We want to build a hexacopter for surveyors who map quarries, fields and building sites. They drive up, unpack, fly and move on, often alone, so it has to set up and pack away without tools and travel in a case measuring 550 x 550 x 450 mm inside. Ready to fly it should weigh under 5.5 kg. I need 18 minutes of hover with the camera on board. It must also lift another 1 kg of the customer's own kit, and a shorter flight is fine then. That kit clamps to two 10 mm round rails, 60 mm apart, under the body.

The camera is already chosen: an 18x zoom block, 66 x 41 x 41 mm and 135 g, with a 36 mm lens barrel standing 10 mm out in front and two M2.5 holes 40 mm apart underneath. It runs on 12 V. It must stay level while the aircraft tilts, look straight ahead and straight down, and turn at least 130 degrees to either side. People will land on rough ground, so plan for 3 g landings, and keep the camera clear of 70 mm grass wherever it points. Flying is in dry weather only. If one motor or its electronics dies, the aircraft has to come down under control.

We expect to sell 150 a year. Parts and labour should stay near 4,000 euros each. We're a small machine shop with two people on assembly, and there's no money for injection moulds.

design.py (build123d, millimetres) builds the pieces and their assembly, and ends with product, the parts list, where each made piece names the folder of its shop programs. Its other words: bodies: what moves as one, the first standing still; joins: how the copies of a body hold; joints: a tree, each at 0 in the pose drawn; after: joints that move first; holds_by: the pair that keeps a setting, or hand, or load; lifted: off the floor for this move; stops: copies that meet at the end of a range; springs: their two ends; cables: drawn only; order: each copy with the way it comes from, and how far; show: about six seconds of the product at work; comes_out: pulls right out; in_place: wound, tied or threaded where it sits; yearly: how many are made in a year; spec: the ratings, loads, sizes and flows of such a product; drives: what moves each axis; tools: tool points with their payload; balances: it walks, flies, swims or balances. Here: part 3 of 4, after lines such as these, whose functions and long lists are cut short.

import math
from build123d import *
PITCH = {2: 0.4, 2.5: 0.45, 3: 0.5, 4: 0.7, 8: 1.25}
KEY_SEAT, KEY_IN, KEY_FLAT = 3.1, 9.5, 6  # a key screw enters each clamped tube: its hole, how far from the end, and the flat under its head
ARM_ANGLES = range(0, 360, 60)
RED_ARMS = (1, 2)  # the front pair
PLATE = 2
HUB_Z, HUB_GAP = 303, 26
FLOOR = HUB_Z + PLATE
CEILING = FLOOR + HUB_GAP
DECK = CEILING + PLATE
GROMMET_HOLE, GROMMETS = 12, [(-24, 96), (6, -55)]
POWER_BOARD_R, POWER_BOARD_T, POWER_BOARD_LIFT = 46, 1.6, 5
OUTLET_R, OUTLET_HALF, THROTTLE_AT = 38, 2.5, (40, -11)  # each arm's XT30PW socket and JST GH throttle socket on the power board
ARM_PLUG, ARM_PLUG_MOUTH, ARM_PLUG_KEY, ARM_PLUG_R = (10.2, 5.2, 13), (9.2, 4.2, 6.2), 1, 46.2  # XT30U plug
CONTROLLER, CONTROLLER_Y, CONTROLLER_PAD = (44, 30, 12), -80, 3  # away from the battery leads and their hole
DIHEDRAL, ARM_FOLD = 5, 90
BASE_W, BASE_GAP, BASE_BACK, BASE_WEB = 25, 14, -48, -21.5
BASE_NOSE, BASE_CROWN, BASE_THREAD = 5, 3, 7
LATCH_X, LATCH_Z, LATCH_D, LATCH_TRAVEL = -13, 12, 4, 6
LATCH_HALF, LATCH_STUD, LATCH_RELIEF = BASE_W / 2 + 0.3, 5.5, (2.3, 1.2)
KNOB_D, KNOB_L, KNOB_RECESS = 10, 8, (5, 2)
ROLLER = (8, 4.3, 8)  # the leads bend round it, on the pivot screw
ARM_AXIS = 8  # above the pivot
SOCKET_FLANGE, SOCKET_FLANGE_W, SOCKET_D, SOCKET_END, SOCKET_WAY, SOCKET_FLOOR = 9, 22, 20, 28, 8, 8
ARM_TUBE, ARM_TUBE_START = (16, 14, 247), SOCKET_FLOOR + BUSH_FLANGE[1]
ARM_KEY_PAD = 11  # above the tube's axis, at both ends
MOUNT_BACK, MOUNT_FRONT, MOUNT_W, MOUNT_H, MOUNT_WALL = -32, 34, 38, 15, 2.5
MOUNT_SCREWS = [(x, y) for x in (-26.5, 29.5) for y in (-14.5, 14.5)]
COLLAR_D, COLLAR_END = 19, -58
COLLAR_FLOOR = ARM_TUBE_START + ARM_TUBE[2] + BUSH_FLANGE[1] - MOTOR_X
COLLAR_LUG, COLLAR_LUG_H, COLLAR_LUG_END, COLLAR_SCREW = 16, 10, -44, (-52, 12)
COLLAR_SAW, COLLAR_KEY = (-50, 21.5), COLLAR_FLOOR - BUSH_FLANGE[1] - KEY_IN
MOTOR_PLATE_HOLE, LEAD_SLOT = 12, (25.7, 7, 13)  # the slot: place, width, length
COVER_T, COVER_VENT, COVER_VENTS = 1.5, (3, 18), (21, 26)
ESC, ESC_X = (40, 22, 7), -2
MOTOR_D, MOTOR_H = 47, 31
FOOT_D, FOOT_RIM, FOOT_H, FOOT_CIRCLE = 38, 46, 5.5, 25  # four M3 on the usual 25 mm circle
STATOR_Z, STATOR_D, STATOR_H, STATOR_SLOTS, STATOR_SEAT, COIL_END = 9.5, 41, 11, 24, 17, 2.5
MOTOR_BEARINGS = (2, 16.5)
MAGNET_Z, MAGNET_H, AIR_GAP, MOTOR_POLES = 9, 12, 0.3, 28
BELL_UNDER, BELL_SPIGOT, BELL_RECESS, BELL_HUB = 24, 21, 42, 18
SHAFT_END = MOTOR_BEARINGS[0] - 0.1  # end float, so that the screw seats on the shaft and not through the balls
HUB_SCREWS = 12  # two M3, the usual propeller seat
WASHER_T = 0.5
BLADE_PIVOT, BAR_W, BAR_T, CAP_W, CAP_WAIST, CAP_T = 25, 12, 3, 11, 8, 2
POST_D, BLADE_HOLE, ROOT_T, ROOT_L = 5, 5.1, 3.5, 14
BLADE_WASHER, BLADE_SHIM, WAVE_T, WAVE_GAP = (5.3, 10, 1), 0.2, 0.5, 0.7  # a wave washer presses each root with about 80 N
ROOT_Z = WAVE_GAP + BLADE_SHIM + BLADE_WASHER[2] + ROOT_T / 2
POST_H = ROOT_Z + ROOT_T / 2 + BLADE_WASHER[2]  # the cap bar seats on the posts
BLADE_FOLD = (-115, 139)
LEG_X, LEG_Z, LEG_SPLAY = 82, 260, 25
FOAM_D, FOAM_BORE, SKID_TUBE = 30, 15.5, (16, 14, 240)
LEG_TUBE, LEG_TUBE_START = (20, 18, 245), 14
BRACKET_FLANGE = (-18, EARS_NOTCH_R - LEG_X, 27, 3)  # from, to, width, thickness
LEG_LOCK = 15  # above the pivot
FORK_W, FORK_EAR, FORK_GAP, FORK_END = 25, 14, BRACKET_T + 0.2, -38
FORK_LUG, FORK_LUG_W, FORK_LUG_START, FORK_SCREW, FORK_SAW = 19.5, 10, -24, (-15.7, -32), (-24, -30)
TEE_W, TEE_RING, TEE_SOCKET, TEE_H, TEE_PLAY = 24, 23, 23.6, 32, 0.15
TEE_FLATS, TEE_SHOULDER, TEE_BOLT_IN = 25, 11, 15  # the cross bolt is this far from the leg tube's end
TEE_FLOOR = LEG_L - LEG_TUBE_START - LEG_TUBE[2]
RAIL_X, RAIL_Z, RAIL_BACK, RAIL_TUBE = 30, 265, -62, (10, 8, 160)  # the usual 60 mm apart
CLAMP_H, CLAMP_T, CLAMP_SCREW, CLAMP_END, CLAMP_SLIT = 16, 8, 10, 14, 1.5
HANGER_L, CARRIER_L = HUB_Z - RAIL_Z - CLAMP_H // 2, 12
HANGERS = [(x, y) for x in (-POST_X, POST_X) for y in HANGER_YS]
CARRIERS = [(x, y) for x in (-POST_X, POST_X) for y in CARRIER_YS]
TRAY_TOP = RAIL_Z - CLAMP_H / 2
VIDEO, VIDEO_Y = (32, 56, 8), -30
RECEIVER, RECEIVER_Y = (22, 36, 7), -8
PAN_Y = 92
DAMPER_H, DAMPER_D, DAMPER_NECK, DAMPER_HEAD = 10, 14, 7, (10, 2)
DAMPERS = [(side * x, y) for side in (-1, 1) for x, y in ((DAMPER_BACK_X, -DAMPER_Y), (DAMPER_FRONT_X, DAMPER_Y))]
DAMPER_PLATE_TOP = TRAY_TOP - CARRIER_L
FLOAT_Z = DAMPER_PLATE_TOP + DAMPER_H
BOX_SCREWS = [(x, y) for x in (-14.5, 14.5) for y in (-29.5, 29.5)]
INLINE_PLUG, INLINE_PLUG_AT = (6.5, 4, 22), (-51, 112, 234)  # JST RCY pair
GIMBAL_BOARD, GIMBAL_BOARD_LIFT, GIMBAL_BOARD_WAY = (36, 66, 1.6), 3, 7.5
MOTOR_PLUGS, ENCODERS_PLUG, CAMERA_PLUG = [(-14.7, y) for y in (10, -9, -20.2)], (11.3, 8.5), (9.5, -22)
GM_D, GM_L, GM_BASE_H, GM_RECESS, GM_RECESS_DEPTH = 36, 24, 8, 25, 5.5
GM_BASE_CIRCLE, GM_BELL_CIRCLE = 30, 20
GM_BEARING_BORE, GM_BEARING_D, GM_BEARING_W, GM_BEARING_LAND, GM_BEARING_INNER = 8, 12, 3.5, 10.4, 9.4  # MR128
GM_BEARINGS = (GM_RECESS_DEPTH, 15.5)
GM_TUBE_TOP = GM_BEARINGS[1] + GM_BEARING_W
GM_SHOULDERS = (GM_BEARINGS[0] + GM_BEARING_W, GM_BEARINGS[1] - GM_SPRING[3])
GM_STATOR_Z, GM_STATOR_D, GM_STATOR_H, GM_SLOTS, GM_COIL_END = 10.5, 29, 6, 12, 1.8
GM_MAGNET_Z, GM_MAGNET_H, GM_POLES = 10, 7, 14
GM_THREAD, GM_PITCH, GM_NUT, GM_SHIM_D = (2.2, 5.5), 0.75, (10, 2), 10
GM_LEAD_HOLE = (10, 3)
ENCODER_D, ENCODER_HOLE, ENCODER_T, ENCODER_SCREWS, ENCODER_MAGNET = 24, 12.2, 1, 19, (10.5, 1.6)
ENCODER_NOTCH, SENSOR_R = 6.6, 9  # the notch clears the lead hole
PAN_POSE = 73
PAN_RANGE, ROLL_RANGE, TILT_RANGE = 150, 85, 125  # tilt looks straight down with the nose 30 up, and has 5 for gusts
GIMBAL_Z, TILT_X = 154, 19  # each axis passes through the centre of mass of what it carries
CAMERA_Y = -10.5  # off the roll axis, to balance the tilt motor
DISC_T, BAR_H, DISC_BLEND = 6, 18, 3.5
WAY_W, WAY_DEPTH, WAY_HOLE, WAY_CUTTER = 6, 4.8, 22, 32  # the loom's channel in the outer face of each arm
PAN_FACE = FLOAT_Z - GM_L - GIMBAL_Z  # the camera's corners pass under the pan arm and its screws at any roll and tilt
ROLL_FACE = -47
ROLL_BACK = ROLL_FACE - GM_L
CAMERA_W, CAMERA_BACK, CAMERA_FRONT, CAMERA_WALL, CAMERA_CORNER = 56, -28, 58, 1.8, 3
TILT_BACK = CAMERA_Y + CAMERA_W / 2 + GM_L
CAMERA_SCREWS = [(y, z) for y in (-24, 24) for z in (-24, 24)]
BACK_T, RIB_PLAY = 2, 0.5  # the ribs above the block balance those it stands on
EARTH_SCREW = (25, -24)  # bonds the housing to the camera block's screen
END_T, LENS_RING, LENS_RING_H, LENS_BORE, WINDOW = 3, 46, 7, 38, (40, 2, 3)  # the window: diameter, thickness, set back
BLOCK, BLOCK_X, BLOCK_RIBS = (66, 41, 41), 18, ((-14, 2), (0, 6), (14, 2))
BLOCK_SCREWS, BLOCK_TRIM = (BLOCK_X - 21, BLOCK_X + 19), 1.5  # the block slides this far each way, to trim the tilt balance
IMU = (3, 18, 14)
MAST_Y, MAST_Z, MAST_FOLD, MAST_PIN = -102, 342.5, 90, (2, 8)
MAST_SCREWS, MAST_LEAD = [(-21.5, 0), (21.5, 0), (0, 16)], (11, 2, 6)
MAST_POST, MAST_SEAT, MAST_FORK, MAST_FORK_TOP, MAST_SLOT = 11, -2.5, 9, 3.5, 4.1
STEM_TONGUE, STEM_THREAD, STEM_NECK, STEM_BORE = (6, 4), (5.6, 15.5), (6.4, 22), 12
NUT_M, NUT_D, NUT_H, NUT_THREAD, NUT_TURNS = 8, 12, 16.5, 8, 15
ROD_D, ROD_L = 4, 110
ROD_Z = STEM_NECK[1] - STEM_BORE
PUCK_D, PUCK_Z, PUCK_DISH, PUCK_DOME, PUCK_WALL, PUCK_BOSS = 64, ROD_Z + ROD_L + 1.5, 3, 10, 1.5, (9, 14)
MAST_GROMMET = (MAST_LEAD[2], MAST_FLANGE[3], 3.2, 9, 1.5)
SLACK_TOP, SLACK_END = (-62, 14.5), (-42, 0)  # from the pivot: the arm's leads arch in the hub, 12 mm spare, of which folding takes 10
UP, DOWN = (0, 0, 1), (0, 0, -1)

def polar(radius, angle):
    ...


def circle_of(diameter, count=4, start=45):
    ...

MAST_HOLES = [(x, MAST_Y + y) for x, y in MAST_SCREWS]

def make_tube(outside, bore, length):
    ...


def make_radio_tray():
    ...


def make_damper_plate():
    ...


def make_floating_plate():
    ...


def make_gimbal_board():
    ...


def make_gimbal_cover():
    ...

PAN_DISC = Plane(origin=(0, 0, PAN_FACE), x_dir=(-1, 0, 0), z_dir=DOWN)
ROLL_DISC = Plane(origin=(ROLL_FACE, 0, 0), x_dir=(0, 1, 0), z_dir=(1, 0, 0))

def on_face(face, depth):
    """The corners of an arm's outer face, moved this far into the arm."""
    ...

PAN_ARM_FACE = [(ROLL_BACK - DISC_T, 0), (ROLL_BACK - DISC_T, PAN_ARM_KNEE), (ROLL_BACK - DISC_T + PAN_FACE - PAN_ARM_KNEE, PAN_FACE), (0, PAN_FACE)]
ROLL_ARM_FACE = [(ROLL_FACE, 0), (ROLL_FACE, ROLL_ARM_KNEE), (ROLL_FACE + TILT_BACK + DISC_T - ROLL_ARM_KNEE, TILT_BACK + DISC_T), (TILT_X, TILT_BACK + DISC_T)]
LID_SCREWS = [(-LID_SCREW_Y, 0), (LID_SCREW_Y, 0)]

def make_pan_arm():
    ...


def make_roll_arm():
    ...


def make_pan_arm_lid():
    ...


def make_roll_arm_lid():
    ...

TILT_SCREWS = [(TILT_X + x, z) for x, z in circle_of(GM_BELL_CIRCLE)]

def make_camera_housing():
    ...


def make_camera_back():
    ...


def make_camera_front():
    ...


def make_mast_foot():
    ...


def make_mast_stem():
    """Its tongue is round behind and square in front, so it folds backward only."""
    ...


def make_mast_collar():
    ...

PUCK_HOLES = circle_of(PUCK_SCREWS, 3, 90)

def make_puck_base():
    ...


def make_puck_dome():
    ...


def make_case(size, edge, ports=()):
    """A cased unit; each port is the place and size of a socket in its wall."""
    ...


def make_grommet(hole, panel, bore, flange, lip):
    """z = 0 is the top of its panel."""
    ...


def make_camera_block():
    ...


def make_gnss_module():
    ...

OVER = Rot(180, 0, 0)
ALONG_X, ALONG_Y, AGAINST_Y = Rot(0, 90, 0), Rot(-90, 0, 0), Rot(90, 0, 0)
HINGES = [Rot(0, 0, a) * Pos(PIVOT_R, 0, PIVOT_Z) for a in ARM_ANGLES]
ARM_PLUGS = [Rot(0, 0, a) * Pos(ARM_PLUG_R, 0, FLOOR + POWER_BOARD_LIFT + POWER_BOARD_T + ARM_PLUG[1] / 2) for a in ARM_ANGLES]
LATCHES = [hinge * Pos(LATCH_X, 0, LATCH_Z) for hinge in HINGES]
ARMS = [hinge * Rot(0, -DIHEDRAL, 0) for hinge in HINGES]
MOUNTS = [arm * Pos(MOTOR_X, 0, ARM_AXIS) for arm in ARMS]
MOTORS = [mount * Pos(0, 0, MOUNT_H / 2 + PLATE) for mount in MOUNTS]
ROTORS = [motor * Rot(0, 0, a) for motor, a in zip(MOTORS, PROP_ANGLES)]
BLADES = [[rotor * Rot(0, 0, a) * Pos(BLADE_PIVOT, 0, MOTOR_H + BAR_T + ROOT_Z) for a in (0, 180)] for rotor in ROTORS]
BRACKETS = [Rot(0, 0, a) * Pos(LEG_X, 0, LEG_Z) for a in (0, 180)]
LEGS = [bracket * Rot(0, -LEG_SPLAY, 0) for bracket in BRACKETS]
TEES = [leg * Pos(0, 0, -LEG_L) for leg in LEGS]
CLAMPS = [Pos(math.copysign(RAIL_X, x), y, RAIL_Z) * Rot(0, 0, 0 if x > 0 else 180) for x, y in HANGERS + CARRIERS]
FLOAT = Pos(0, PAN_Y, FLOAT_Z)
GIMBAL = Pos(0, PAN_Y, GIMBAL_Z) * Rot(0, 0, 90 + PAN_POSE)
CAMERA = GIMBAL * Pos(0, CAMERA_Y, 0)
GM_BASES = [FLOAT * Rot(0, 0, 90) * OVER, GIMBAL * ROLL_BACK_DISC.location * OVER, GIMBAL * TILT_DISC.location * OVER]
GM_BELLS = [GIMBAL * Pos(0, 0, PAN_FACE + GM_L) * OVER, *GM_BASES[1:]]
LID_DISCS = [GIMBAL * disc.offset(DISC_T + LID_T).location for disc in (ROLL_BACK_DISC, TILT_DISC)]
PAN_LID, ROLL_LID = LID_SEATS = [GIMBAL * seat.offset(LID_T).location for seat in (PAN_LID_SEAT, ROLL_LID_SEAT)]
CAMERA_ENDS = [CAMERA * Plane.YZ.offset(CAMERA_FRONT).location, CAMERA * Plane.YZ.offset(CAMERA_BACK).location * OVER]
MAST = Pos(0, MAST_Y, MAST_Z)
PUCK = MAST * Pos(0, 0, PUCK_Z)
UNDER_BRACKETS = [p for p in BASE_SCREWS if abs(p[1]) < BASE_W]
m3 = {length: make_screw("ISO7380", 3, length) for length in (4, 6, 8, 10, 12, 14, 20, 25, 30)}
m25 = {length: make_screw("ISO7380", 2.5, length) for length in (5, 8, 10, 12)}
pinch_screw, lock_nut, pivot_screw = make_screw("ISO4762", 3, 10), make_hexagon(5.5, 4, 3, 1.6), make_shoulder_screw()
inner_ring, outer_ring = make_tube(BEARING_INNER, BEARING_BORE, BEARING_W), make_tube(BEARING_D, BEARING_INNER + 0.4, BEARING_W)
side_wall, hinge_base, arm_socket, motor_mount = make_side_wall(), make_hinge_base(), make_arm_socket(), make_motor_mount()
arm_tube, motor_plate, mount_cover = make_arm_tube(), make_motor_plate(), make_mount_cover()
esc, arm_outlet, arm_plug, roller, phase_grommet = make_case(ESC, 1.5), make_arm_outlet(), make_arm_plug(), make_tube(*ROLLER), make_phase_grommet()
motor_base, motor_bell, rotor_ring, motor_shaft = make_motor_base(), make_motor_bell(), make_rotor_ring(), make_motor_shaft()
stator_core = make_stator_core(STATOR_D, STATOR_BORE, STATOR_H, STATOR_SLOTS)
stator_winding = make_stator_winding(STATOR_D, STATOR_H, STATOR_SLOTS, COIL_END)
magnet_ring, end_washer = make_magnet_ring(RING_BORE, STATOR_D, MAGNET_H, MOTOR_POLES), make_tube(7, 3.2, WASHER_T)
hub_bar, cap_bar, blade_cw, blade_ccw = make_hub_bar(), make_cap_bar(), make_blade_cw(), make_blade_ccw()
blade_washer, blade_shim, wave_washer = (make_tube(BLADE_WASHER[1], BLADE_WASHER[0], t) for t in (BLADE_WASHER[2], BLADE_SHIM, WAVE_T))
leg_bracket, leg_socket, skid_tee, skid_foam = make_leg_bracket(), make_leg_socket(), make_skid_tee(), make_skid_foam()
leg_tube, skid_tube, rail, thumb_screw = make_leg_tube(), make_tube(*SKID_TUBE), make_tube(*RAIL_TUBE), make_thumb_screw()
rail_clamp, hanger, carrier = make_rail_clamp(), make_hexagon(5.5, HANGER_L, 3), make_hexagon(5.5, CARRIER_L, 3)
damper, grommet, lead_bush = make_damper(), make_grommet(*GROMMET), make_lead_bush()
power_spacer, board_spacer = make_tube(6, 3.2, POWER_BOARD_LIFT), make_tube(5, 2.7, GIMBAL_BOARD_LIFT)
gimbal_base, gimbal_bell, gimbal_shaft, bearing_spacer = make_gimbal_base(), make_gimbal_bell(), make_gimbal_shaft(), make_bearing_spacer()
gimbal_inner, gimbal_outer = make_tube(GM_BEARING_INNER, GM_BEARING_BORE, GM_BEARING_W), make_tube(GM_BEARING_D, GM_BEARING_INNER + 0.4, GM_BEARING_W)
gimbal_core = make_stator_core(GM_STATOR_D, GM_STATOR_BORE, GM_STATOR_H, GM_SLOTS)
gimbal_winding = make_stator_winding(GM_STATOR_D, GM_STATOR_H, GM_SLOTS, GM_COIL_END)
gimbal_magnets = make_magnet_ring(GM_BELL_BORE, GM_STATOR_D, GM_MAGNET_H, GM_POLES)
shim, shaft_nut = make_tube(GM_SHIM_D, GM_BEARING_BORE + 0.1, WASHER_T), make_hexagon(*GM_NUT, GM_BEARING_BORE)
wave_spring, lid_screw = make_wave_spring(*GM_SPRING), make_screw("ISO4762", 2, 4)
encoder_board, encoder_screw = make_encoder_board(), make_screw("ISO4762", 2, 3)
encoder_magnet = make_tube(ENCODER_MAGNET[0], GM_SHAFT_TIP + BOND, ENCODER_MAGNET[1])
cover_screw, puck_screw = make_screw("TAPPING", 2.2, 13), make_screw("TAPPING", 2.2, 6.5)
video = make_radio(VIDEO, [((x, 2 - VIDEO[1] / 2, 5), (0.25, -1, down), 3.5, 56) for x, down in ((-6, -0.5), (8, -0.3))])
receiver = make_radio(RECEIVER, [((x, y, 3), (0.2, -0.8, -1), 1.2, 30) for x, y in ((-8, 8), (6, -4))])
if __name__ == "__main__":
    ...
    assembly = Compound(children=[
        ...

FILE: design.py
        *[arm * Pos(ARM_TUBE_START + KEY_IN, 0, ARM_AXIS + ARM_KEY_PAD) * m3[4] for arm in ARMS],  # Arm key screw
        *[mount * Pos(COLLAR_KEY, 0, ARM_KEY_PAD) * m3[4] for mount in MOUNTS],  # Mount key screw
        *[mount * motor_mount for k, mount in enumerate(MOUNTS) if k not in RED_ARMS],  # Motor mount
        *[MOUNTS[k] * motor_mount for k in RED_ARMS],  # Front motor mount
        *[mount * Pos(COLLAR_FLOOR, 0, 0) * ALONG_X * OVER * lead_bush for mount in MOUNTS],  # Mount cable bush

        *[mount * Pos(*COLLAR_SCREW, COLLAR_LUG_H / 2) * pinch_screw for mount in MOUNTS],  # Mount pinch screw
        *[mount * Pos(0, 0, MOUNT_H / 2) * motor_plate for mount in MOUNTS],  # Motor plate
        *[motor * Pos(LEAD_SLOT[0], 0) * phase_grommet for motor in MOTORS],  # Phase grommet
        *[motor * Pos(x, y) * m25[8] for motor in MOTORS for x, y in MOUNT_SCREWS],  # Motor plate screw
        *[mount * Pos(0, 0, -MOUNT_H / 2 - COVER_T) * mount_cover for mount in MOUNTS],  # Mount cover
        *[mount * Pos(x, y, -MOUNT_H / 2 - COVER_T) * OVER * m25[8] for mount in MOUNTS for x, y in MOUNT_SCREWS],  # Mount cover screw
        *[mount * Pos(ESC_X, 0, -MOUNT_H / 2) * esc for mount in MOUNTS],  # Speed controller

        *[motor * motor_base for motor in MOTORS],  # Motor base
        *[motor * Pos(x, y, -PLATE) * OVER * m3[6] for motor in MOTORS for x, y in circle_of(FOOT_CIRCLE)],  # Motor screw
        *[motor * Pos(0, 0, STATOR_Z) * stator_core for motor in MOTORS],  # Motor stator
        *[motor * Pos(0, 0, STATOR_Z) * stator_winding for motor in MOTORS],  # Motor winding
        *[motor * Pos(0, 0, z) * outer_ring for motor in MOTORS for z in MOTOR_BEARINGS],  # Motor bearing outer
        *[motor * Pos(0, 0, z) * inner_ring for motor in MOTORS for z in MOTOR_BEARINGS],  # Motor bearing inner
        *[rotor * motor_shaft for rotor in ROTORS],  # Motor shaft
        *[rotor * motor_bell for rotor in ROTORS],  # Motor bell
        *[rotor * rotor_ring for rotor in ROTORS],  # Rotor ring
        *[rotor * Pos(0, 0, MAGNET_Z) * magnet_ring for rotor in ROTORS],  # Rotor magnets
        *[rotor * Pos(0, 0, SHAFT_END - WASHER_T) * end_washer for rotor in ROTORS],  # Shaft washer
        *[rotor * Pos(0, 0, SHAFT_END - WASHER_T) * OVER * m3[6] for rotor in ROTORS],  # Shaft screw
        *[rotor * Pos(0, 0, MOTOR_H) * hub_bar for rotor in ROTORS],  # Hub bar
        *[rotor * Pos(x, y, MOTOR_H + BAR_T) * m3[8] for rotor in ROTORS for x, y in circle_of(HUB_SCREWS, 2, 0)],  # Hub screw
        *[blade * blade_cw for pair in BLADES[0::2] for blade in pair],  # Propeller blade CW
        *[blade * blade_ccw for pair in BLADES[1::2] for blade in pair],  # Propeller blade CCW
        *[blade * Pos(0, 0, -ROOT_Z) * wave_washer for pair in BLADES for blade in pair],  # Wave washer
        *[blade * Pos(0, 0, WAVE_GAP - ROOT_Z) * blade_shim for pair in BLADES for blade in pair],  # Blade shim
        *[blade * Pos(0, 0, z) * blade_washer for pair in BLADES for blade in pair for z in (-ROOT_T / 2 - BLADE_WASHER[2], ROOT_T / 2)],  # Friction washer
        *[rotor * Pos(0, 0, MOTOR_H + BAR_T + POST_H) * cap_bar for rotor in ROTORS],  # Cap bar
        *[blade * Pos(0, 0, POST_H - ROOT_Z + CAP_T) * m3[10] for pair in BLADES for blade in pair],  # Cap screw

        *[bracket * leg_bracket for bracket in BRACKETS],  # Leg bracket
        *[Pos(x, y, HUB_Z - BRACKET_FLANGE[3]) * OVER * m3[12] for x, y in UNDER_BRACKETS],  # Bracket screw
        *[leg * leg_socket for leg in LEGS],  # Leg socket
        *[leg * Pos(0, FORK_W / 2, LEG_LOCK) * ALONG_Y * thumb_screw for leg in LEGS],  # Leg lock screw
        *[leg * Pos(FORK_SCREW[0], FORK_LUG_W / 2, FORK_SCREW[1]) * ALONG_Y * pinch_screw for leg in LEGS],  # Leg pinch screw
        *[leg * Pos(0, 0, -LEG_TUBE_START) * OVER * leg_tube for leg in LEGS],  # Leg tube
        *[leg * Pos(0, FORK_W / 2, -LEG_TUBE_START - KEY_IN) * ALONG_Y * m3[4] for leg in LEGS],  # Leg key screw
        *[tee * skid_tee for tee in TEES],  # Skid tee
        *[tee * Pos(TEE_FLATS / 2, 0, TEE_FLOOR + TEE_BOLT_IN) * ALONG_X * m3[30] for tee in TEES],  # Tee screw
        *[tee * Pos(-TEE_FLATS / 2, 0, TEE_FLOOR + TEE_BOLT_IN) * ALONG_X * OVER * lock_nut for tee in TEES],  # Tee nut
        *[tee * Pos(0, -SKID_TUBE[2] / 2, 0) * ALONG_Y * skid_tube for tee in TEES],  # Skid tube
        *[tee * way * Pos(0, 0, TEE_W / 2) * skid_foam for tee in TEES for way in (ALONG_Y, AGAINST_Y)],  # Skid foam

        *[Pos(x, RAIL_BACK, RAIL_Z) * ALONG_Y * rail for x in (-RAIL_X, RAIL_X)],  # Payload rail
        *[clamp * rail_clamp for clamp in CLAMPS],  # Rail clamp
        *[Pos(x, y, HUB_Z - HANGER_L) * hanger for x, y in HANGERS],  # Long standoff
        *[Pos(x, y, FLOOR) * m3[8] for x, y in HANGERS],  # Standoff screw
        Pos(0, 0, TRAY_TOP - PLATE) * make_radio_tray(),  # Radio tray-1
        *[Pos(x, y, TRAY_TOP - PLATE) * OVER * m3[25] for x, y in HANGERS],  # Tray screw
        Pos(0, VIDEO_Y, TRAY_TOP) * video,  # Video transmitter-1
        Pos(0, RECEIVER_Y, TRAY_TOP - PLATE - RECEIVER[2]) * receiver,  # Radio receiver-1
        *[Pos(x, y, DAMPER_PLATE_TOP) * carrier for x, y in CARRIERS],  # Short standoff
        *[Pos(x, y, TRAY_TOP + CLAMP_H) * m3[20] for x, y in CARRIERS],  # Clamp screw
        *[Pos(x, y, DAMPER_PLATE_TOP - PLATE) * OVER * m3[8] for x, y in CARRIERS],  # Damper plate screw
        Pos(0, PAN_Y, DAMPER_PLATE_TOP - PLATE) * make_damper_plate(),  # Damper plate-1
        *[FLOAT * Pos(x, y, -DAMPER_H) * damper for x, y in DAMPERS],  # Damper
        FLOAT * make_floating_plate(),  # Floating plate-1
        *[FLOAT * Pos(x, y, PLATE) * m25[8] for x, y in circle_of(GM_BASE_CIRCLE)],  # Pan motor screw
        *[FLOAT * Pos(x, y, PLATE) * board_spacer for x, y in BOX_SCREWS],  # Gimbal board spacer
        FLOAT * Pos(0, 0, PLATE + GIMBAL_BOARD_LIFT) * make_gimbal_board(),  # Gimbal board-1
        FLOAT * Pos(0, 0, PLATE) * make_gimbal_cover(),  # Gimbal cover-1
        *[FLOAT * Pos(x, y) * OVER * cover_screw for x, y in BOX_SCREWS],  # Gimbal cover screw
        Pos(*INLINE_PLUG_AT) * make_case(INLINE_PLUG, 0.5),  # Gimbal power plug-1

        *[base * gimbal_base for base in GM_BASES],  # Gimbal motor base
        *[base * Pos(0, 0, GM_STATOR_Z) * gimbal_core for base in GM_BASES],  # Gimbal stator
        *[base * Pos(0, 0, GM_STATOR_Z) * gimbal_winding for base in GM_BASES],  # Gimbal winding
        *[base * Pos(0, 0, z) * gimbal_outer for base in GM_BASES for z in GM_BEARINGS],  # Gimbal bearing outer
        *[base * Pos(0, 0, z) * gimbal_inner for base in GM_BASES for z in GM_BEARINGS],  # Gimbal bearing inner
        *[base * Pos(0, 0, GM_SHOULDERS[0]) * bearing_spacer for base in GM_BASES],  # Bearing spacer
        *[base * Pos(0, 0, GM_SHOULDERS[1]) * wave_spring for base in GM_BASES],  # Preload spring
        *[base * Pos(0, 0, GM_RECESS_DEPTH) * OVER * encoder_board for base in GM_BASES],  # Encoder board
        *[base * Pos(x, y, GM_RECESS_DEPTH - ENCODER_T) * OVER * encoder_screw for base in GM_BASES for x, y in circle_of(ENCODER_SCREWS, 2, 0)],  # Encoder screw
        *[bell * gimbal_bell for bell in GM_BELLS],  # Gimbal motor bell
        *[bell * Pos(0, 0, GM_MAGNET_Z) * gimbal_magnets for bell in GM_BELLS],  # Gimbal rotor magnets
        *[bell * gimbal_shaft for bell in GM_BELLS],  # Gimbal shaft
        *[bell * Pos(0, 0, z) * shim for bell in GM_BELLS for z in (GM_BEARINGS[0] - WASHER_T, GM_TUBE_TOP)],  # Shim
        *[bell * Pos(0, 0, GM_BEARINGS[0] - WASHER_T - GM_NUT[1]) * shaft_nut for bell in GM_BELLS],  # Shaft nut
        *[bell * Pos(0, 0, GM_THREAD[0] - ENCODER_MAGNET[1]) * encoder_magnet for bell in GM_BELLS],  # Encoder magnet
        GIMBAL * make_pan_arm(),  # Pan arm-1
        GIMBAL * make_roll_arm(),  # Roll arm-1
        *[GIMBAL * disc.location * Pos(x, y, DISC_T) * m25[10] for disc in (PAN_DISC, ROLL_DISC) for x, y in circle_of(GM_BELL_CIRCLE)],  # Bell screw
        GIMBAL * make_pan_arm_lid(),  # Pan arm lid-1
        GIMBAL * make_roll_arm_lid(),  # Roll arm lid-1
        *[disc * Pos(x, y) * m25[12] for disc in LID_DISCS for x, y in circle_of(GM_BASE_CIRCLE)],  # Motor cap screw
        *[seat * Pos(x, y) * lid_screw for seat in LID_SEATS for x, y in LID_SCREWS],  # Lid screw
        CAMERA * make_camera_housing(),  # Camera housing-1
        CAMERA * Pos(EARTH_SCREW[0], CAMERA_W / 2, EARTH_SCREW[1]) * ALONG_Y * encoder_screw,  # Earth screw-1
        *[CAMERA * Pos(x, CAMERA_W / 2 - CAMERA_WALL, z) * AGAINST_Y * m25[5] for x, z in TILT_SCREWS],  # Tilt screw
        CAMERA * Pos(BLOCK_X, 0, 0) * make_camera_block(),  # Camera block-1
        *[CAMERA * Pos(x, 0, -CAMERA_W / 2) * OVER * m25[12] for x in BLOCK_SCREWS],  # Block screw
        CAMERA_ENDS[0] * make_camera_front(),  # Camera front-1
        CAMERA_ENDS[0] * Pos(0, 0, END_T + LENS_RING_H - WINDOW[1] - WINDOW[2]) * make_tube(WINDOW[0], 0, WINDOW[1]),  # Lens window-1
        CAMERA_ENDS[1] * make_camera_back(),  # Camera back-1
        *[end * Pos(x, y, t) * m25[8] for end, t in zip(CAMERA_ENDS, (END_T, BACK_T)) for x, y in CAMERA_SCREWS],  # Camera screw
        CAMERA * Pos(CAMERA_BACK + IMU[0] / 2, 0, -IMU[2] / 2) * make_case(IMU, 0.5),  # Camera IMU-1

        MAST * make_mast_foot(),  # Mast foot-1
        Pos(MAST_LEAD[0], MAST_Y + MAST_LEAD[1], CEILING) * make_grommet(*MAST_GROMMET),  # Mast grommet-1
        *[Pos(x, y, DECK) * m3[6] for x, y in MAST_HOLES],  # Mast screw
        MAST * Pos(-MAST_PIN[1] / 2, 0, 0) * ALONG_X * make_tube(MAST_PIN[0], 0, MAST_PIN[1]),  # Mast pin-1
        MAST * make_mast_stem(),  # Mast stem-1
        MAST * Pos(0, 0, MAST_SEAT) * make_mast_collar(),  # Mast collar-1
        MAST * Pos(0, 0, ROD_Z) * make_tube(ROD_D, 0, ROD_L),  # Mast rod-1
        PUCK * make_puck_base(),  # Puck base-1
        PUCK * make_puck_dome(),  # Puck dome-1
        PUCK * Pos(0, 0, PUCK_WALL) * make_gnss_module(),  # GNSS module-1
        *[PUCK * Pos(x, y) * OVER * puck_screw for x, y in PUCK_HOLES],  # Puck screw
    ])

# ================================================================ the product
WORLD = Location()
X, Y, Z, BACK_X, BACK_Y = (1, 0, 0), (0, 1, 0), UP, (-1, 0, 0), (0, -1, 0)
SIX, SIDES, AXES = range(len(ARM_ANGLES)), ("right", "left"), ("pan", "roll", "tilt")
EACH = {  # copies to an arm, a leg or a gimbal motor, where there is more than one
    "Latch knob": 2, "Motor plate screw": 4, "Mount cover screw": 4, "Motor screw": 4, "Motor bearing outer": 2, "Motor bearing inner": 2,
    "Hub screw": 2, "Wave washer": 2, "Blade shim": 2, "Friction washer": 4, "Cap screw": 2, "Bracket screw": 4, "Skid foam": 2, "Lid screw": 2,
    "Gimbal bearing outer": 2, "Gimbal bearing inner": 2, "Encoder screw": 2, "Shim": 2, "Bell screw": 4, "Motor cap screw": 4, "Camera screw": 4,
}
MOTOR_FIXED = ("Motor base", "Motor stator", "Motor winding", "Motor bearing outer")
MOTOR_TURNING = ("Motor bell", "Motor shaft", "Rotor ring", "Rotor magnets", "Motor bearing inner", "Shaft washer", "Shaft screw")


def of(k, *pieces):
    """The copies of these pieces that belong to arm, leg or gimbal motor k."""
    return [f"{piece}-{k * EACH.get(piece, 1) + n + 1}" for piece in pieces for n in range(EACH.get(piece, 1))]


def first(piece, count, skip=0):
    return [f"{piece}-{skip + n + 1}" for n in range(count)]


def mount_of(k):
    return f"Front motor mount-{RED_ARMS.index(k) + 1}" if k in RED_ARMS else f"Motor mount-{[n for n in SIX if n not in RED_ARMS].index(k) + 1}"


def blades_of(k):
    return first("Propeller blade CCW" if k % 2 else "Propeller blade CW", 2, k // 2 * 2)


def at(place, x=0, y=0, z=0):
    return [round(v, 3) for v in (place * Pos(x, y, z)).position]


def way(place, direction):
    return [round(v, 6) for v in ((place * Pos(*direction)).position - place.position).normalized()]


def put(copies, place=WORLD, side=UP, travel=40):
    return {"put": [copies] if isinstance(copies, str) else copies, "from": way(place, side), "travel": travel}


def cable(diameter, colour, *runs):
    """Each run is a body, its frame, and the (point, direction) pairs that the cable passes there."""
    return {"d": diameter, "finish": f"{colour} rubber",
            "through": [[body, at(place, *point), way(place, heading)] for body, place, *stations in runs for point, heading in stations]}


def made(material, finish, *names, **more):
    return {name: {"folder": name.lower().replace(" ", "_"), "material": material, "finish": finish, **more} for name in names}


def bought(item, *names, **more):
    return {name: {"bought": item, **more} for name in names}


def locked(item, *names, finish="blackened steel"):
    return bought(f"{item} thread lock", *names, finish=finish)


def thread(male, size, start, end, pitch=None):
    return {"male": male, "d": size, "pitch": pitch or PITCH[size], "from": list(start), "to": list(end)}


def carbon_tube(name, outside, bore, length, more=""):
    grams = round(math.pi / 4 * (outside**2 - bore**2) * length * 1.55e-3, 1)
    return bought(f"3K carbon fibre {'tube' if bore else 'rod'} {outside}{f' x {bore}' if bore else ''}, {length} long{more}", name,
                  material="carbon fibre", finish=CARBON, grams=grams)


def arm_steps(k):
    motor, mount, arm, hinge = MOTORS[k], MOUNTS[k], ARMS[k], HINGES[k]
    return [
        {"group": f"motor {k + 1}", "steps": [
            put(of(k, "Motor plate"), motor), put(of(k, "Phase grommet"), motor), put(of(k, *MOTOR_FIXED, *MOTOR_TURNING), motor),
            put(of(k, "Motor screw"), motor, DOWN)]},
        {"group": f"cover {k + 1}", "steps": [put(of(k, "Mount cover"), mount), put(of(k, "Speed controller"), mount)]},
        {"group": f"socket {k + 1}", "steps": [put(of(k, "Arm socket"), arm), put(of(k, "Cable bush"), arm, X)]},
        {"group": f"arm {k + 1}", "steps": [
            put(mount_of(k), mount), put(of(k, "Mount cable bush"), mount, BACK_X), put(of(k, "Arm tube"), mount, BACK_X),
            put(of(k, "Mount key screw"), mount), put(of(k, "Mount pinch screw"), mount),
            put(f"@motor {k + 1}", mount), put(of(k, "Motor plate screw"), mount), put(f"@cover {k + 1}", mount, DOWN),
            put(of(k, "Mount cover screw"), mount, DOWN), put(f"@socket {k + 1}", arm, BACK_X), put(of(k, "Arm key screw"), arm),
            put(of(k, "Arm pinch screw"), arm, Y)]},
        {"group": f"hinge {k + 1}", "steps": [
            put(of(k, "Hinge base"), hinge), put(of(k, "Latch spring"), hinge, X, 60), put(of(k, "Latch plunger"), hinge, X, 50),
            put(of(k, "Latch pin"), hinge, Y), *[put(knob, hinge, side) for knob, side in zip(of(k, "Latch knob"), (Y, BACK_Y))]]},
    ]


def pivot_steps(k, place):
    return [put(of(k, "Pivot screw"), place, Y, 33), put(of(k, "Pivot nut"), place, BACK_Y, 10)]


def propeller_steps(k):
    motor, washers = MOTORS[k], of(k, "Friction washer")
    return [put(of(k, "Hub bar"), motor), put(of(k, "Hub screw"), motor), put(of(k, "Wave washer"), motor), put(of(k, "Blade shim"), motor),
            put(washers[0::2], motor), put(blades_of(k), motor), put(washers[1::2], motor), put(of(k, "Cap bar"), motor), put(of(k, "Cap screw"), motor)]


def leg_steps(k):
    leg = LEGS[k]
    return [
        {"group": f"leg {k + 1}", "steps": [
            put(of(k, "Skid tee"), leg), put(of(k, "Skid tube"), leg, Y, 140), put(of(k, "Leg tube"), leg), put(of(k, "Tee screw"), leg, X),
            put(of(k, "Tee nut"), leg, BACK_X), *[put(foam, leg, side, 115) for foam, side in zip(of(k, "Skid foam"), (Y, BACK_Y))],
            put(of(k, "Leg socket"), leg), put(of(k, "Leg key screw"), leg, Y), put(of(k, "Leg pinch screw"), leg, Y)]},
        put(f"@leg {k + 1}", leg, DOWN), *pivot_steps(len(SIX) + k, leg), put(of(k, "Leg lock screw"), leg, Y, 28)]


def gimbal_motor_steps(k):
    """The upper outer ring's retaining compound cures with the nut tight, so that the bearings keep the spring's preload."""
    base, (lower, upper) = GM_BASES[k], of(k, "Shim")
    bearings = [list(rings) for rings in zip(of(k, "Gimbal bearing outer"), of(k, "Gimbal bearing inner"))]
    return [
        {"group": f"{AXES[k]} bell", "steps": [
            put(of(k, "Gimbal motor bell"), base), put(of(k, "Gimbal shaft"), base), put(of(k, "Gimbal rotor magnets"), base, DOWN), put(upper, base, DOWN)]},
        {"group": f"{AXES[k]} motor", "steps": [
            put(of(k, "Gimbal motor base"), base), put(bearings[0], base, DOWN, 15), put(of(k, "Bearing spacer"), base),
            put(of(k, "Preload spring"), base), put(bearings[1], base, UP, 15), put(of(k, "Gimbal stator", "Gimbal winding"), base),
            put(f"@{AXES[k]} bell", base), put(lower, base, DOWN), put(of(k, "Shaft nut"), base, DOWN), put(of(k, "Encoder magnet"), base, DOWN),
            put(of(k, "Encoder board"), base, DOWN), put(of(k, "Encoder screw"), base, DOWN)]}]


def arm_cables(k):
    """Supply and throttle leads from the power board to the speed controller, and the three phases from there to the stator."""
    arm, plug = f"arm {k + 1}", ("frame", ARM_PLUGS[k])
    throttle = [((THROTTLE_AT[0] + 3 - ARM_PLUG_R, THROTTLE_AT[1], 0), X), ((ARM_PLUG[2], -8, 4), (1, 0.4, 0.6))]
    supply = [cable(d, colour, (*plug, *start),
                    ("frame", HINGES[k], ((SLACK_TOP[0], y, SLACK_TOP[1] + z), X), ((SLACK_END[0], y, SLACK_END[1] + z), X),
                     ((-3, y, ROLLER[0] / 2 + 2.4 + z), (1, 0, 0.25))),
                    (arm, ARMS[k], ((BASE_NOSE, y, ARM_AXIS + z), X), ((SOCKET_END, y, ARM_AXIS + z), X)),
                    (arm, MOUNTS[k], ((COLLAR_END, y, z), X), ((COLLAR_FLOOR + 4, y, z), X), ((ESC_X - ESC[0] / 2, y, z - 2), X)))
              for d, colour, start, y, z in ((2.6, "red", [((ARM_PLUG[2], -OUTLET_HALF, 0), X)], -1.35, -0.6),
                                             (2.6, "black", [((ARM_PLUG[2], OUTLET_HALF, 0), X)], 1.35, -0.6), (1.6, "white", throttle, 0, 1.1))]
    front, low = ESC_X + ESC[0] / 2, -2.85
    phases = [cable(2.6, colour, (arm, MOUNTS[k], ((front, y, low), X), ((front + 1 + PHASE_BEND, y, low + PHASE_BEND), UP),
                                  ((front + 1, y, low + 2 * PHASE_BEND), BACK_X), ((14, y, 16.5), (-0.8, 0, 1))))
              for colour, y in (("red", -2.8), ("black", 0), ("blue", 2.8))]
    return supply + phases


PHASE_BEND = 8
GIMBAL_PORT = PLATE + GIMBAL_BOARD_LIFT + GIMBAL_BOARD[2] + 2.5
CAMERA_STRAND, PHASE_STRAND, ENCODER_STRAND = 1.8, 1.5, 1.2  # 8 cores of 32 AWG, 3 of 28 AWG and 4 of 32 AWG
STRANDS, LOOM_R, LOOM_BEND = 5, 1.3, 5  # side by side they are 4.4 across, with room to twist in the hollow shafts
LANES = {1: (3, 1), 2: (2, 4)}  # of the phases and the encoder of the roll and the tilt motor; the camera has lane 0


def in_channel(plane, face, step):
    """Stations along the middle of an arm's channel, one before and one after each bend."""
    corners = [plane.from_local_coords((*corner, 0)) for corner in on_face(face, WAY_DEPTH / 2)][::step]
    runs = [(a, b, (b - a).normalized()) for a, b in zip(corners, corners[1:])]
    stations = [(point, run) for a, b, run in runs for point in (a + run * LOOM_BEND, b - run * LOOM_BEND)]
    stations.insert(-1, (corners[-1] - runs[-1][2] * (WAY_HOLE / 2 + 1), runs[-1][2]))
    return [(tuple(point), tuple(run)) for point, run in stations]


BELL_MOUTH, BASE_MOUTH = LOOM_BEND - WAY_DEPTH / 2, LOOM_BEND + WAY_DEPTH / 2 - DISC_T
LOOM = {  # its way through each link of the gimbal, as far as the next shaft's mouth
    "frame": [((0, 0, FLOAT_Z - GIMBAL_Z + z), DOWN) for z in (GIMBAL_PORT, 0)],
    "pan frame": [((0, 0, PAN_FACE + BELL_MOUTH), DOWN), *in_channel(Plane.XZ, PAN_ARM_FACE, -1), ((ROLL_BACK + BASE_MOUTH, 0, 0), X)],
    "roll frame": [((ROLL_FACE - BELL_MOUTH, 0, 0), X), *in_channel(Plane.XY, ROLL_ARM_FACE, 1), ((TILT_X, TILT_BACK - BASE_MOUTH, 0), BACK_Y)],
    "camera": [((TILT_X, CAMERA_Y + width / 2, 0), BACK_Y) for width in (CAMERA_W, BLOCK[1])],
}


def from_plug(x, y):
    return "frame", FLOAT, ((x, y, GIMBAL_PORT + 1.5), UP), ((x / 2, y / 2, GIMBAL_PORT + 8), (-x, -y, 0))


def strand(lane, last):
    """The runs of one strand of the loom as far as the link last, where it leaves before the shaft; it keeps its lane round every bend."""
    aside, before, runs = Vector(*polar(LOOM_R, 360 * lane / STRANDS)), Vector(DOWN), []
    for body, stations in LOOM.items():
        runs.append([body, GIMBAL])
        for point, heading in stations[:-2] if body == last != "camera" else stations:
            along = Vector(heading).normalized()
            aside, before = aside - (before + along) * aside.dot(along) / (1 + before.dot(along)), along
            runs[-1].append((tuple(Vector(point) + aside), heading))
        if body == last:
            return runs


def gimbal_motor_cables(k):
    """The phase and encoder strands from the gimbal board to motor k."""
    body, board = list(LOOM)[k], GM_RECESS_DEPTH - ENCODER_T
    ends = ([((0, GM_LEAD_HOLE[0], z), UP) for z in (board + 0.5, GM_STATOR_Z - GM_COIL_END)], [((0, -SENSOR_R, board - 1.5), (0, -0.4, 1))])
    leads = []
    for n, (d, plug, side, end) in enumerate(zip((PHASE_STRAND, ENCODER_STRAND), (MOTOR_PLUGS[k], ENCODERS_PLUG), (1, -1), ends)):
        entry = ([((0, 2.9 * side, -GIMBAL_PORT + 1.5), UP), ((0, 6.3 * side, -0.7), (0, side, 0.9))] if k == 0 else
                 [((4, 6 * side, -2.5), (-0.7, side, 0.4))])
        leads.append(cable(d, "black", from_plug(*plug), *(strand(LANES[k][n], body) if k else []), (body, GM_BASES[k], *entry, *end)))
    return leads


CARBON, BLACK, RED, STEEL = "#1d1e21 plastic", "black anodised", "#b3201c anodised", "stainless steel"
ALUMINIUM, STRONG_ALUMINIUM, SHAFT_STEEL, LAMINATE = "aluminium 6061-T6", "aluminium 7075-T6", "stainless steel 420", "phenolic laminate"
BOARD_TOP = FLOOR + POWER_BOARD_LIFT + POWER_BOARD_T
PORT_Z, PORT_Y = FLOOR + CONTROLLER_PAD + 7, CONTROLLER_Y + CONTROLLER[1] / 2 - 3
FRONT_GROMMET, REAR_GROMMET = (Pos(x, y, HUB_Z + PLATE / 2) for x, y in GROMMETS)
FIXED_PARTS = ("Gimbal motor base", "Gimbal stator", "Gimbal winding", "Gimbal bearing outer", "Preload spring", "Encoder board", "Encoder screw")
TURNING_PARTS = ("Gimbal motor bell", "Gimbal rotor magnets", "Gimbal shaft", "Gimbal bearing inner", "Bearing spacer", "Shim", "Shaft nut", "Encoder magnet")
LOCK_OUT = 360 * (FORK_W + 1) / PITCH[4]
LIFT_MOTOR = "4111 brushless outrunner motor, 320 KV, 25.2 V 22 A, balanced, with 16 AWG leads and bullet plugs"
BLADE = "carbon-epoxy folding propeller blade 15 inch, {}, one of a pair matched to 0.02 g"
GIMBAL_MOTOR = "2906 brushless gimbal motor, 12 V 1 A"

product = {
    "name": "Hexacopter surveying and mapping drone",
    "yearly": 150,
    "balances": True,
    "pieces": {
        **made(LAMINATE, CARBON, "Bottom plate", "Top plate", "Side wall", "Motor plate", "Radio tray", "Damper plate", "Floating plate"),
        **made(ALUMINIUM, BLACK, "Hinge base", "Motor mount", "Hub bar", "Cap bar", "Leg bracket", "Leg socket", "Skid tee", "Rail clamp",
               "Gimbal motor base", "Gimbal motor bell", "Pan arm", "Roll arm", "Camera front", "Camera back", "Mast foot"),

        **made(STRONG_ALUMINIUM, BLACK, "Arm socket"),
        **made(ALUMINIUM, RED, "Front motor mount", folder="motor_mount"),
        # The knobs go on with thread lock.
        **made(ALUMINIUM, RED, "Latch knob", threads=[thread(False, 3, (0, 0, 0), (0, 0, KNOB_L - KNOB_RECESS[1]))]),
        **made(ALUMINIUM, BLACK, "Mast stem", threads=[thread(True, NUT_M, (0, 0, STEM_THREAD[0]), (0, 0, STEM_THREAD[1]))]),
        **made(ALUMINIUM, BLACK, "Mast collar", threads=[thread(False, NUT_M, (0, 0, NUT_H - NUT_THREAD), (0, 0, NUT_H))]),
        **made("aluminium 5052-H32", BLACK, "Mount cover", "Pan arm lid", "Roll arm lid"),
        **made("aluminium 6063-T6", BLACK, "Camera housing"),
        **made(SHAFT_STEEL, STEEL, "Latch pin", threads=[
            thread(True, 3, (0, 0, side * (LATCH_HALF + LATCH_RELIEF[1])), (0, 0, side * (LATCH_HALF + LATCH_STUD))) for side in (-1, 1)]),
        **made("stainless steel 303", STEEL, "Bearing spacer"),
        **made(SHAFT_STEEL, STEEL, "Gimbal shaft", threads=[thread(True, GM_BEARING_BORE, (0, 0, GM_THREAD[0]), (0, 0, GM_THREAD[1]), GM_PITCH)]),
        **made("stainless steel 304", STEEL, "Latch spring"),
        **made("acetal (POM)", "black plastic", "Latch plunger"),
        **made("PA12", "black plastic", "Gimbal cover", "Puck base"),
        **made("PA12", "white plastic", "Puck dome"),
        **made("foam", "#45464c foam", "Skid foam"),
        **made("foam", "#45464c foam", "Controller pad"),
        **made("rubber EPDM", "black rubber", "Battery pad"),
        **made("FR4", "green", "Power board", "Gimbal board", "Encoder board"),

        **carbon_tube("Arm tube", *ARM_TUBE, ", drilled"), **carbon_tube("Leg tube", *LEG_TUBE, ", drilled"), **carbon_tube("Skid tube", *SKID_TUBE),
        **carbon_tube("Payload rail", *RAIL_TUBE), **carbon_tube("Mast rod", ROD_D, 0, ROD_L),
        **bought(BLADE.format("clockwise"), "Propeller blade CW", material="carbon fibre", finish="#4b4e57 plastic", grams=11),
        **bought(BLADE.format("anticlockwise"), "Propeller blade CCW", material="carbon fibre", finish="#4b4e57 plastic", grams=11),
        # A lift motor is one bought unit of 177 g.
        **bought(LIFT_MOTOR, "Motor base", material="aluminium", finish=BLACK, grams=19,
                 threads=[thread(False, 3, (x, y, 0), (x, y, FOOT_H)) for x, y in circle_of(FOOT_CIRCLE)]),
        **bought(LIFT_MOTOR, "Motor bell", material="aluminium", finish=BLACK, grams=12,
                 threads=[thread(False, 3, (x, y, BELL_UNDER), (x, y, MOTOR_H)) for x, y in circle_of(HUB_SCREWS, 2, 0)]),
        **bought(LIFT_MOTOR, "Motor stator", material="electrical steel", finish="dark grey paint", grams=52),
        **bought(LIFT_MOTOR, "Motor winding", material="copper", finish="copper", grams=44),
        **bought(LIFT_MOTOR, "Rotor ring", material="steel", finish="black paint", grams=19),
        **bought(LIFT_MOTOR, "Rotor magnets", material="NdFeB", finish="nickel", grams=20),
        **bought(LIFT_MOTOR, "Motor shaft", material="steel", finish=STEEL, grams=5),
        **bought(LIFT_MOTOR, "Motor bearing outer", material="steel", finish=STEEL, grams=1.8),
        **bought(LIFT_MOTOR, "Motor bearing inner", "Shaft screw", material="steel", finish=STEEL, grams=0.7),
        **bought(LIFT_MOTOR, "Shaft washer", material="steel", finish=STEEL, grams=0.1),
        # A stator with its winding is one bought unit, and so are the two rings of a bearing
        **bought(f"wound stator of a {GIMBAL_MOTOR}", "Gimbal stator", material="electrical steel", finish="dark grey paint", grams=12),
        **bought(f"wound stator of a {GIMBAL_MOTOR}", "Gimbal winding", material="copper", finish="copper", grams=12),
        **bought("14-pole NdFeB rotor magnet ring with steel yoke 34 x 29.6 x 7", "Gimbal rotor magnets", material="NdFeB", finish="nickel", grams=11),
        **bought("diametric encoder ring magnet 10.5 x 7 x 1.6", "Encoder magnet", material="NdFeB", finish="nickel", grams=0.6),
        **bought("shielded ball bearing MR128ZZ, 8 x 12 x 3.5", "Gimbal bearing outer", "Gimbal bearing inner", material="steel", finish=STEEL, grams=0.5),
        **bought("wave spring for a 12 mm bearing, 11.8 x 10.4 x 0.2, free height 1.55, 12 N at 1.0", "Preload spring", material="spring steel", finish=STEEL,
                 grams=0.04, flexible=True),
        **bought("brushless speed controller (ESC) 6S 40 A, with a current limit and bullet sockets", "Speed controller", finish="black plastic", grams=26),
        # Each of its cells holds 5 Ah, gives 60 A and weighs 71 g.
        **bought("Li-ion battery 6S2P 21.6 V 10 Ah 12C, of 21700 cells, with balance lead", "Battery", finish="#c4c7cc plastic", grams=900),
        **bought("JST XH balance plug, 7 pole", "Balance plug", material="PA6", finish="white plastic", grams=1),
        **bought("XT30PW board socket, 15 A lasting, 30 A for a minute", "Arm outlet", material="brass", finish="#e8c832 plastic", grams=1.5),
        **bought("XT30U plug, 15 A lasting, 30 A for a minute", "Arm plug", material="PA6", finish="#e8c832 plastic", grams=1.2),
        **bought("XT90 in-line socket, 90 A lasting, 120 A for a minute", "Battery socket", material="PA6", finish="#e8c832 plastic", grams=9),
        **bought("XT90 anti-spark plug, 90 A lasting, 120 A for a minute", "Battery plug", material="PA6", finish="#e8c832 plastic", grams=10),
        **bought("JST RCY in-line plug and socket, 2 pole, 3 A", "Gimbal power plug", material="PA6", finish="#c8202a plastic", grams=1),
        **bought("hook-and-loop strap 20 x 280", "Short strap", material="fabric", finish="#26272b fabric", grams=6),
        **bought("hook-and-loop strap 20 x 350", "Long strap", material="fabric", finish="#26272b fabric", grams=7.5),
        **bought("flight controller with IMU and barometer, 5 V 1.5 W", "Flight controller", finish="#d9702a plastic", grams=27),
        **bought("GNSS receiver and compass module with patch antenna, 5 V 0.3 W", "GNSS module", finish="#b9a88a plastic", grams=16),
        **bought("status LED lamp module with the controller's USB service socket, 5 V 1 W", "Status lamp", finish="white plastic", grams=8),
        **bought("telemetry radio 915 MHz with whip aerial, 5 V 0.5 W", "Telemetry radio", finish="black plastic", grams=20),
        **bought("radio receiver 2.4 GHz with two aerials, 5 V 0.3 W", "Radio receiver", finish="black plastic", grams=12),
        **bought("video transmitter 5.8 GHz with two aerials, 12 V 4 W", "Video transmitter", finish="#6d6e73 plastic", grams=38),
        **bought("18x zoom camera block, 12 V 3 W", "Camera block", finish="black plastic", grams=135,
                 threads=[thread(False, 2.5, (x - BLOCK_X, 0, -BLOCK[2] / 2), (x - BLOCK_X, 0, 6 - BLOCK[2] / 2)) for x in BLOCK_SCREWS]),
        **bought("six-axis IMU sensor module 3.3 V", "Camera IMU", finish="#1d4f9c plastic", grams=2),
        **bought("coated glass window 40 x 2", "Lens window", material="glass", finish="clear", grams=6),
        **bought("gimbal damper ball 14 x 10, 300 g", "Damper", material="silicone", finish="#2f6fc0 rubber", grams=1.5),
        **bought("rubber grommet for a 12 mm hole, 12 x 8, 2 mm panel", "Grommet", material="rubber", finish="black rubber", grams=0.95, flexible=True),
        **bought("slit rubber grommet for a 6 mm hole, 6 x 3.2, 4 mm panel", "Mast grommet", material="rubber", finish="black rubber", grams=0.3, flexible=True),
        **bought("slit blind rubber grommet for a 25 mm hole, 25 x 19, 2 mm panel", "Deck grommet", material="rubber", finish="black rubber", grams=2.6, flexible=True),
        **bought("oval rubber grommet for a 13 x 7 slot, 2 mm panel", "Phase grommet", material="rubber", finish="black rubber", grams=0.2, flexible=True),
        **bought("flanged nylon cable bush 6.4 x 8 x 3, flange 16 x 1", "Cable bush", "Mount cable bush", material="PA6", finish="black plastic", grams=0.1),
        **bought("nylon cable tie 2.5 wide on a self-adhesive mount 12 x 12", "Deck cable tie", material="PA6", finish="black plastic", grams=0.6),

        **locked("ISO7380 M3x4", "Arm key screw", "Leg key screw"), **locked("ISO7380 M3x4", "Mount key screw", finish=STEEL),
        **locked("ISO7380 M3x6", "Motor screw", "Mast screw", finish=STEEL),
        **locked("ISO7380 M3x8", "Top screw", "Bottom screw", "Standoff screw", "Damper plate screw"),
        **locked("ISO7380 M3x8", "Hub screw", finish=STEEL), **locked("ISO7380 M3x10", "Cap screw", finish=STEEL),
        **locked("ISO7380 M3x12", "Bracket screw"), **locked("ISO7380 M3x20", "Clamp screw"), **locked("ISO7380 M3x25", "Tray screw"),
        **locked("ISO7380 M2.5x5", "Tilt screw"), **locked("ISO7380 M2.5x10", "Bell screw"), **locked("ISO7380 M2.5x12", "Motor cap screw", "Block screw"),
        **locked("ISO7380 M2.5x8", "Motor plate screw", finish=STEEL),
        **locked("ISO7380 M2.5x8", "Mount cover screw", "Pan motor screw", "Camera screw"),
        **locked("ISO4762 M3x10", "Arm pinch screw", "Leg pinch screw"), **locked("ISO4762 M3x10", "Mount pinch screw", finish=STEEL),
        **locked("ISO4762 M2x3", "Encoder screw", "Earth screw"), **locked("ISO4762 M2x4", "Lid screw"),
        **bought("thin panel nut M8x0.75 hexagon 10, 2 thick, thread lock", "Shaft nut", material="steel", finish=STEEL, grams=0.6,
                 threads=[thread(False, GM_BEARING_BORE, (0, 0, 0), (0, 0, GM_NUT[1]), GM_PITCH)]),
        **bought("ISO7380 M3x14", "Power board screw", finish="blackened steel"), **bought("ISO7380 M3x30", "Tee screw", finish=STEEL),
        **bought("TAPPING 2.2x13", "Gimbal cover screw"), **bought("TAPPING 2.2x6.5", "Puck screw"),
        **bought("ISO10511 M3", "Pivot nut", "Tee nut", "Power board nut"),
        **bought("DIN137 M5", "Wave washer"),
        **bought("shim ring 5 x 10 x 0.2, steel, DIN 988", "Blade shim", material="steel", finish=STEEL, grams=0.1),
        **bought("hardened dowel pin 2 m6 x 8, steel, ISO 8734", "Mast pin", material="steel", finish=STEEL, grams=0.2),
        **bought("shim ring 8 x 10 x 0.5, steel", "Shim", material="steel", finish=STEEL, grams=0.1),
        **bought("ptfe washer M5, 5.3 x 10 x 1", "Friction washer", material="PTFE", finish="black plastic", grams=0.1),
        **bought("round spacer M3 x 5, bore 3.2, outside 6, nylon", "Power board spacer", material="PA6", finish="white plastic", grams=0.1),
        **bought("round spacer M4 x 8, bore 4.3, outside 8, nylon", "Lead roller", material="PA6", finish="black plastic", grams=0.3),
        **bought("round spacer M2.5 x 3, bore 2.7, outside 5, nylon", "Gimbal board spacer", material="PA6", finish="white plastic", grams=0.1),
        **bought("shoulder screw 4 x 25, M3, 12.9", "Pivot screw", material="steel", finish=STEEL, grams=3.5,
                 threads=[thread(True, 3, (0, 0, -BASE_W), (0, 0, -BASE_W - 6))]),
        **bought("knurled thumb screw M4 x 25, flat, head 16 x 3.5, with a 150 mm cord on a swivel", "Leg lock screw", material="steel", finish="blackened steel", grams=7.5,
                 threads=[thread(True, 4, (0, 0, 0), (0, 0, -FORK_W))]),
        **{name: {"bought": f"anodised aluminium hexagon pillar M3 x {length}, tapped through, 5.5 across flats", "material": "aluminium", "finish": BLACK,
                  "grams": round(0.055 * length, 1), "threads": [thread(False, 3, (0, 0, 0), (0, 0, length))]}
           for name, length in (("Long standoff", HANGER_L), ("Short standoff", CARRIER_L))},
    },
    "bodies": {
        "frame": ["Bottom plate-1"],
        **{f"latch {k + 1}": of(k, "Latch pin", "Latch knob", "Latch plunger") for k in SIX},
        **{f"arm {k + 1}": [mount_of(k), *of(k, "Arm socket", "Cable bush", "Arm pinch screw", "Arm key screw", "Arm tube", "Mount pinch screw",
                                             "Mount key screw", "Mount cable bush", "Motor plate", "Phase grommet", "Motor plate screw", "Mount cover",
                                             "Mount cover screw", "Speed controller", "Motor screw", *MOTOR_FIXED)] for k in SIX},
        **{f"rotor {k + 1}": of(k, *MOTOR_TURNING, "Hub bar", "Hub screw", "Wave washer", "Blade shim", "Friction washer", "Cap bar", "Cap screw") for k in SIX},
        **{f"blade {k + 1}{letter}": [blade] for k in SIX for letter, blade in zip("ab", blades_of(k))},
        **{f"{side} leg": of(k, "Leg socket", "Leg pinch screw", "Leg key screw", "Leg tube", "Skid tee", "Tee screw", "Tee nut", "Skid tube", "Skid foam")
           for k, side in enumerate(SIDES)},
        **{f"{side} leg lock": of(k, "Leg lock screw") for k, side in enumerate(SIDES)},
        "mast": ["Mast stem-1", "Mast rod-1", "Puck base-1", "Puck dome-1", "GNSS module-1", *first("Puck screw", 3)],
        "mast collar": ["Mast collar-1"],
        "pan frame": ["Pan arm-1", "Pan arm lid-1", *of(0, *TURNING_PARTS, "Bell screw", "Lid screw", "Motor cap screw"), *of(1, *FIXED_PARTS)],
        "roll frame": ["Roll arm-1", "Roll arm lid-1", *of(1, *TURNING_PARTS, "Bell screw", "Lid screw", "Motor cap screw"), *of(2, *FIXED_PARTS)],
        "camera": ["Camera housing-1", "Camera front-1", "Camera back-1", "Camera block-1", "Lens window-1", "Camera IMU-1", *of(2, *TURNING_PARTS),
                   "Earth screw-1", *first("Camera screw", 8), *first("Tilt screw", 4), *first("Block screw", 2)],
    },
    "joins": [
        *[[*of(k, a, b), how] for k in SIX for a, b, how in (
            ("Latch pin", "Latch plunger", "press"), ("Arm tube", "Arm socket", "clamp"),
            ("Speed controller", "Mount cover", "glue"), ("Phase grommet", "Motor plate", "snap"))],
        *[[*of(k, "Arm tube"), mount_of(k), "clamp"] for k in SIX],
        *[[ring, *of(k, seat), how] for k in range(3) for side, seat, how in (("outer", "Gimbal motor base", "glue"), ("inner", "Gimbal shaft", "press"))
          for ring in of(k, f"Gimbal bearing {side}")],
        *[[*of(k, a, b), how] for k in range(3) for a, b, how in (
            ("Gimbal stator", "Gimbal motor base", "glue"), ("Gimbal shaft", "Gimbal motor bell", "press"),
            ("Gimbal rotor magnets", "Gimbal motor bell", "glue"), ("Encoder magnet", "Gimbal shaft", "glue"))],
        *[[*of(k, "Leg tube", "Leg socket"), "clamp"] for k in range(2)],
        *[[*of(k, tube, "Skid tee"), "glue"] for k in range(2) for tube in ("Leg tube", "Skid tube")],
        *[[wall, "Bottom plate-1", "glue"] for wall in first("Side wall", 6)],  # bedded in silicone
        *[[foam, *of(k, "Skid tube"), "press"] for k in range(2) for foam in of(k, "Skid foam")],
        *[[f"Payload rail-{1 if x < 0 else 2}", f"Rail clamp-{n + 1}", "clamp"] for n, (x, _) in enumerate(HANGERS + CARRIERS)],
        *[[damper, plate, "snap"] for damper in first("Damper", 4) for plate in ("Damper plate-1", "Floating plate-1")],
        *[[grommet, "Bottom plate-1", "snap"] for grommet in first("Grommet", 2)],
        ["Mast grommet-1", "Mast foot-1", "snap"], ["Deck grommet-1", "Top plate-1", "snap"], ["Deck cable tie-1", "Top plate-1", "glue"],
        *[[f"{a}-1", f"{b}-1", "glue"] for a, b in (  # double-sided tape, but epoxy at the window, and at the rod, in a jig that points the compass forward
            ("Controller pad", "Bottom plate"), ("Flight controller", "Controller pad"), ("Status lamp", "Bottom plate"), ("Telemetry radio", "Bottom plate"),
            ("Battery pad", "Top plate"), ("Video transmitter", "Radio tray"), ("Radio receiver", "Radio tray"), ("Camera IMU", "Camera back"),
            ("GNSS module", "Puck base"), ("Lens window", "Camera front"), ("Mast rod", "Mast stem"), ("Mast rod", "Puck base"))],
        ["Short strap-1", "Battery-1", "tie"], ["Long strap-1", "Top plate-1", "tie"],  # each goes round both battery and plate
        *[[outlet, "Power board-1", "solder"] for outlet in first("Arm outlet", 6)],
        *[[*of(k, "Arm plug", "Arm outlet"), "press"] for k in SIX],  # the grip of a plug's sprung contacts
        ["Battery plug-1", "Battery socket-1", "press"],
        ["Mast pin-1", "Mast foot-1", "press"],
    ],
    "joints": [
        *[{"name": f"{side} leg lock", "type": "screw", "on": f"{side} leg", "moves": f"{side} leg lock", "at": at(leg, z=LEG_LOCK), "axis": way(leg, Y),
           "pitch": PITCH[4], "range": [0, round(LOCK_OUT)], "comes_out": True} for side, leg in zip(SIDES, LEGS)],
        # The lock screw holds a leg splayed, and in its second hole folded for the case.
        *[{"name": f"{side} leg fold", "type": "hinge", "on": "frame", "moves": f"{side} leg", "at": at(leg), "axis": way(leg, Y), "range": [0, LEG_SPLAY],
           "after": {f"{side} leg lock": round(LOCK_OUT)}, "lifted": True, "holds_by": of(k, "Leg lock screw", "Leg bracket")}
          for k, (side, leg) in enumerate(zip(SIDES, LEGS))],
        *[{"name": f"latch {k + 1}", "type": "slide", "on": "frame", "moves": f"latch {k + 1}", "at": at(LATCHES[k]), "axis": way(LATCHES[k], BACK_X),
           "range": [0, LATCH_TRAVEL]} for k in SIX],
        # The latch holds an arm raised by its ledge, and folded by its claw.
        *[{"name": f"arm fold {k + 1}", "type": "hinge", "on": "frame", "moves": f"arm {k + 1}", "at": at(ARMS[k]), "axis": way(ARMS[k], Y),
           "range": [0, ARM_FOLD], "lifted": True, "holds_by": of(k, "Latch pin", "Arm socket"),
           "after": {**{f"{side} leg {name}": value for side in SIDES for name, value in (("lock", round(LOCK_OUT)), ("fold", LEG_SPLAY))},
                     f"latch {k + 1}": LATCH_TRAVEL}} for k in SIX],
        *[{"name": f"rotor {k + 1}", "type": "hinge", "on": f"arm {k + 1}", "moves": f"rotor {k + 1}", "at": at(MOTORS[k], z=STATOR_Z),
           "axis": way(MOTORS[k], UP)} for k in SIX],
        *[{"name": f"blade fold {k + 1}{letter}", "type": "hinge", "on": f"rotor {k + 1}", "moves": f"blade {k + 1}{letter}", "at": at(place),
           "axis": way(place, UP if k % 2 else DOWN), "range": list(BLADE_FOLD), "holds_by": [washer, blade]}
          for k in SIX for letter, place, blade, washer in zip("ab", BLADES[k], blades_of(k), of(k, "Friction washer")[1::2])],
        {"name": "mast fold", "type": "hinge", "on": "frame", "moves": "mast", "at": at(MAST), "axis": list(X), "range": [0, MAST_FOLD],
         "after": {"mast collar": 360 * NUT_TURNS}, "holds_by": ["Mast collar-1", "Mast foot-1"]},
        # The collar holds the mast upright only. Off its thread it stays captive on the rod
        {"name": "mast collar", "type": "screw", "on": "mast", "moves": "mast collar", "at": at(MAST), "axis": list(Z), "pitch": PITCH[NUT_M],
         "range": [0, 360 * NUT_TURNS], "comes_out": True},
        # The gimbal's ranges are its controller's limits, inside the stop tabs of its motors.
        {"name": "gimbal pan", "type": "hinge", "on": "frame", "moves": "pan frame", "at": at(FLOAT, z=-GM_STATOR_Z), "axis": list(Z),
         "range": [-PAN_RANGE - PAN_POSE, PAN_RANGE - PAN_POSE]},
        {"name": "gimbal roll", "type": "hinge", "on": "pan frame", "moves": "roll frame", "at": at(GM_BASES[1], z=GM_STATOR_Z), "axis": way(GIMBAL, X),
         "range": [-ROLL_RANGE, ROLL_RANGE]},
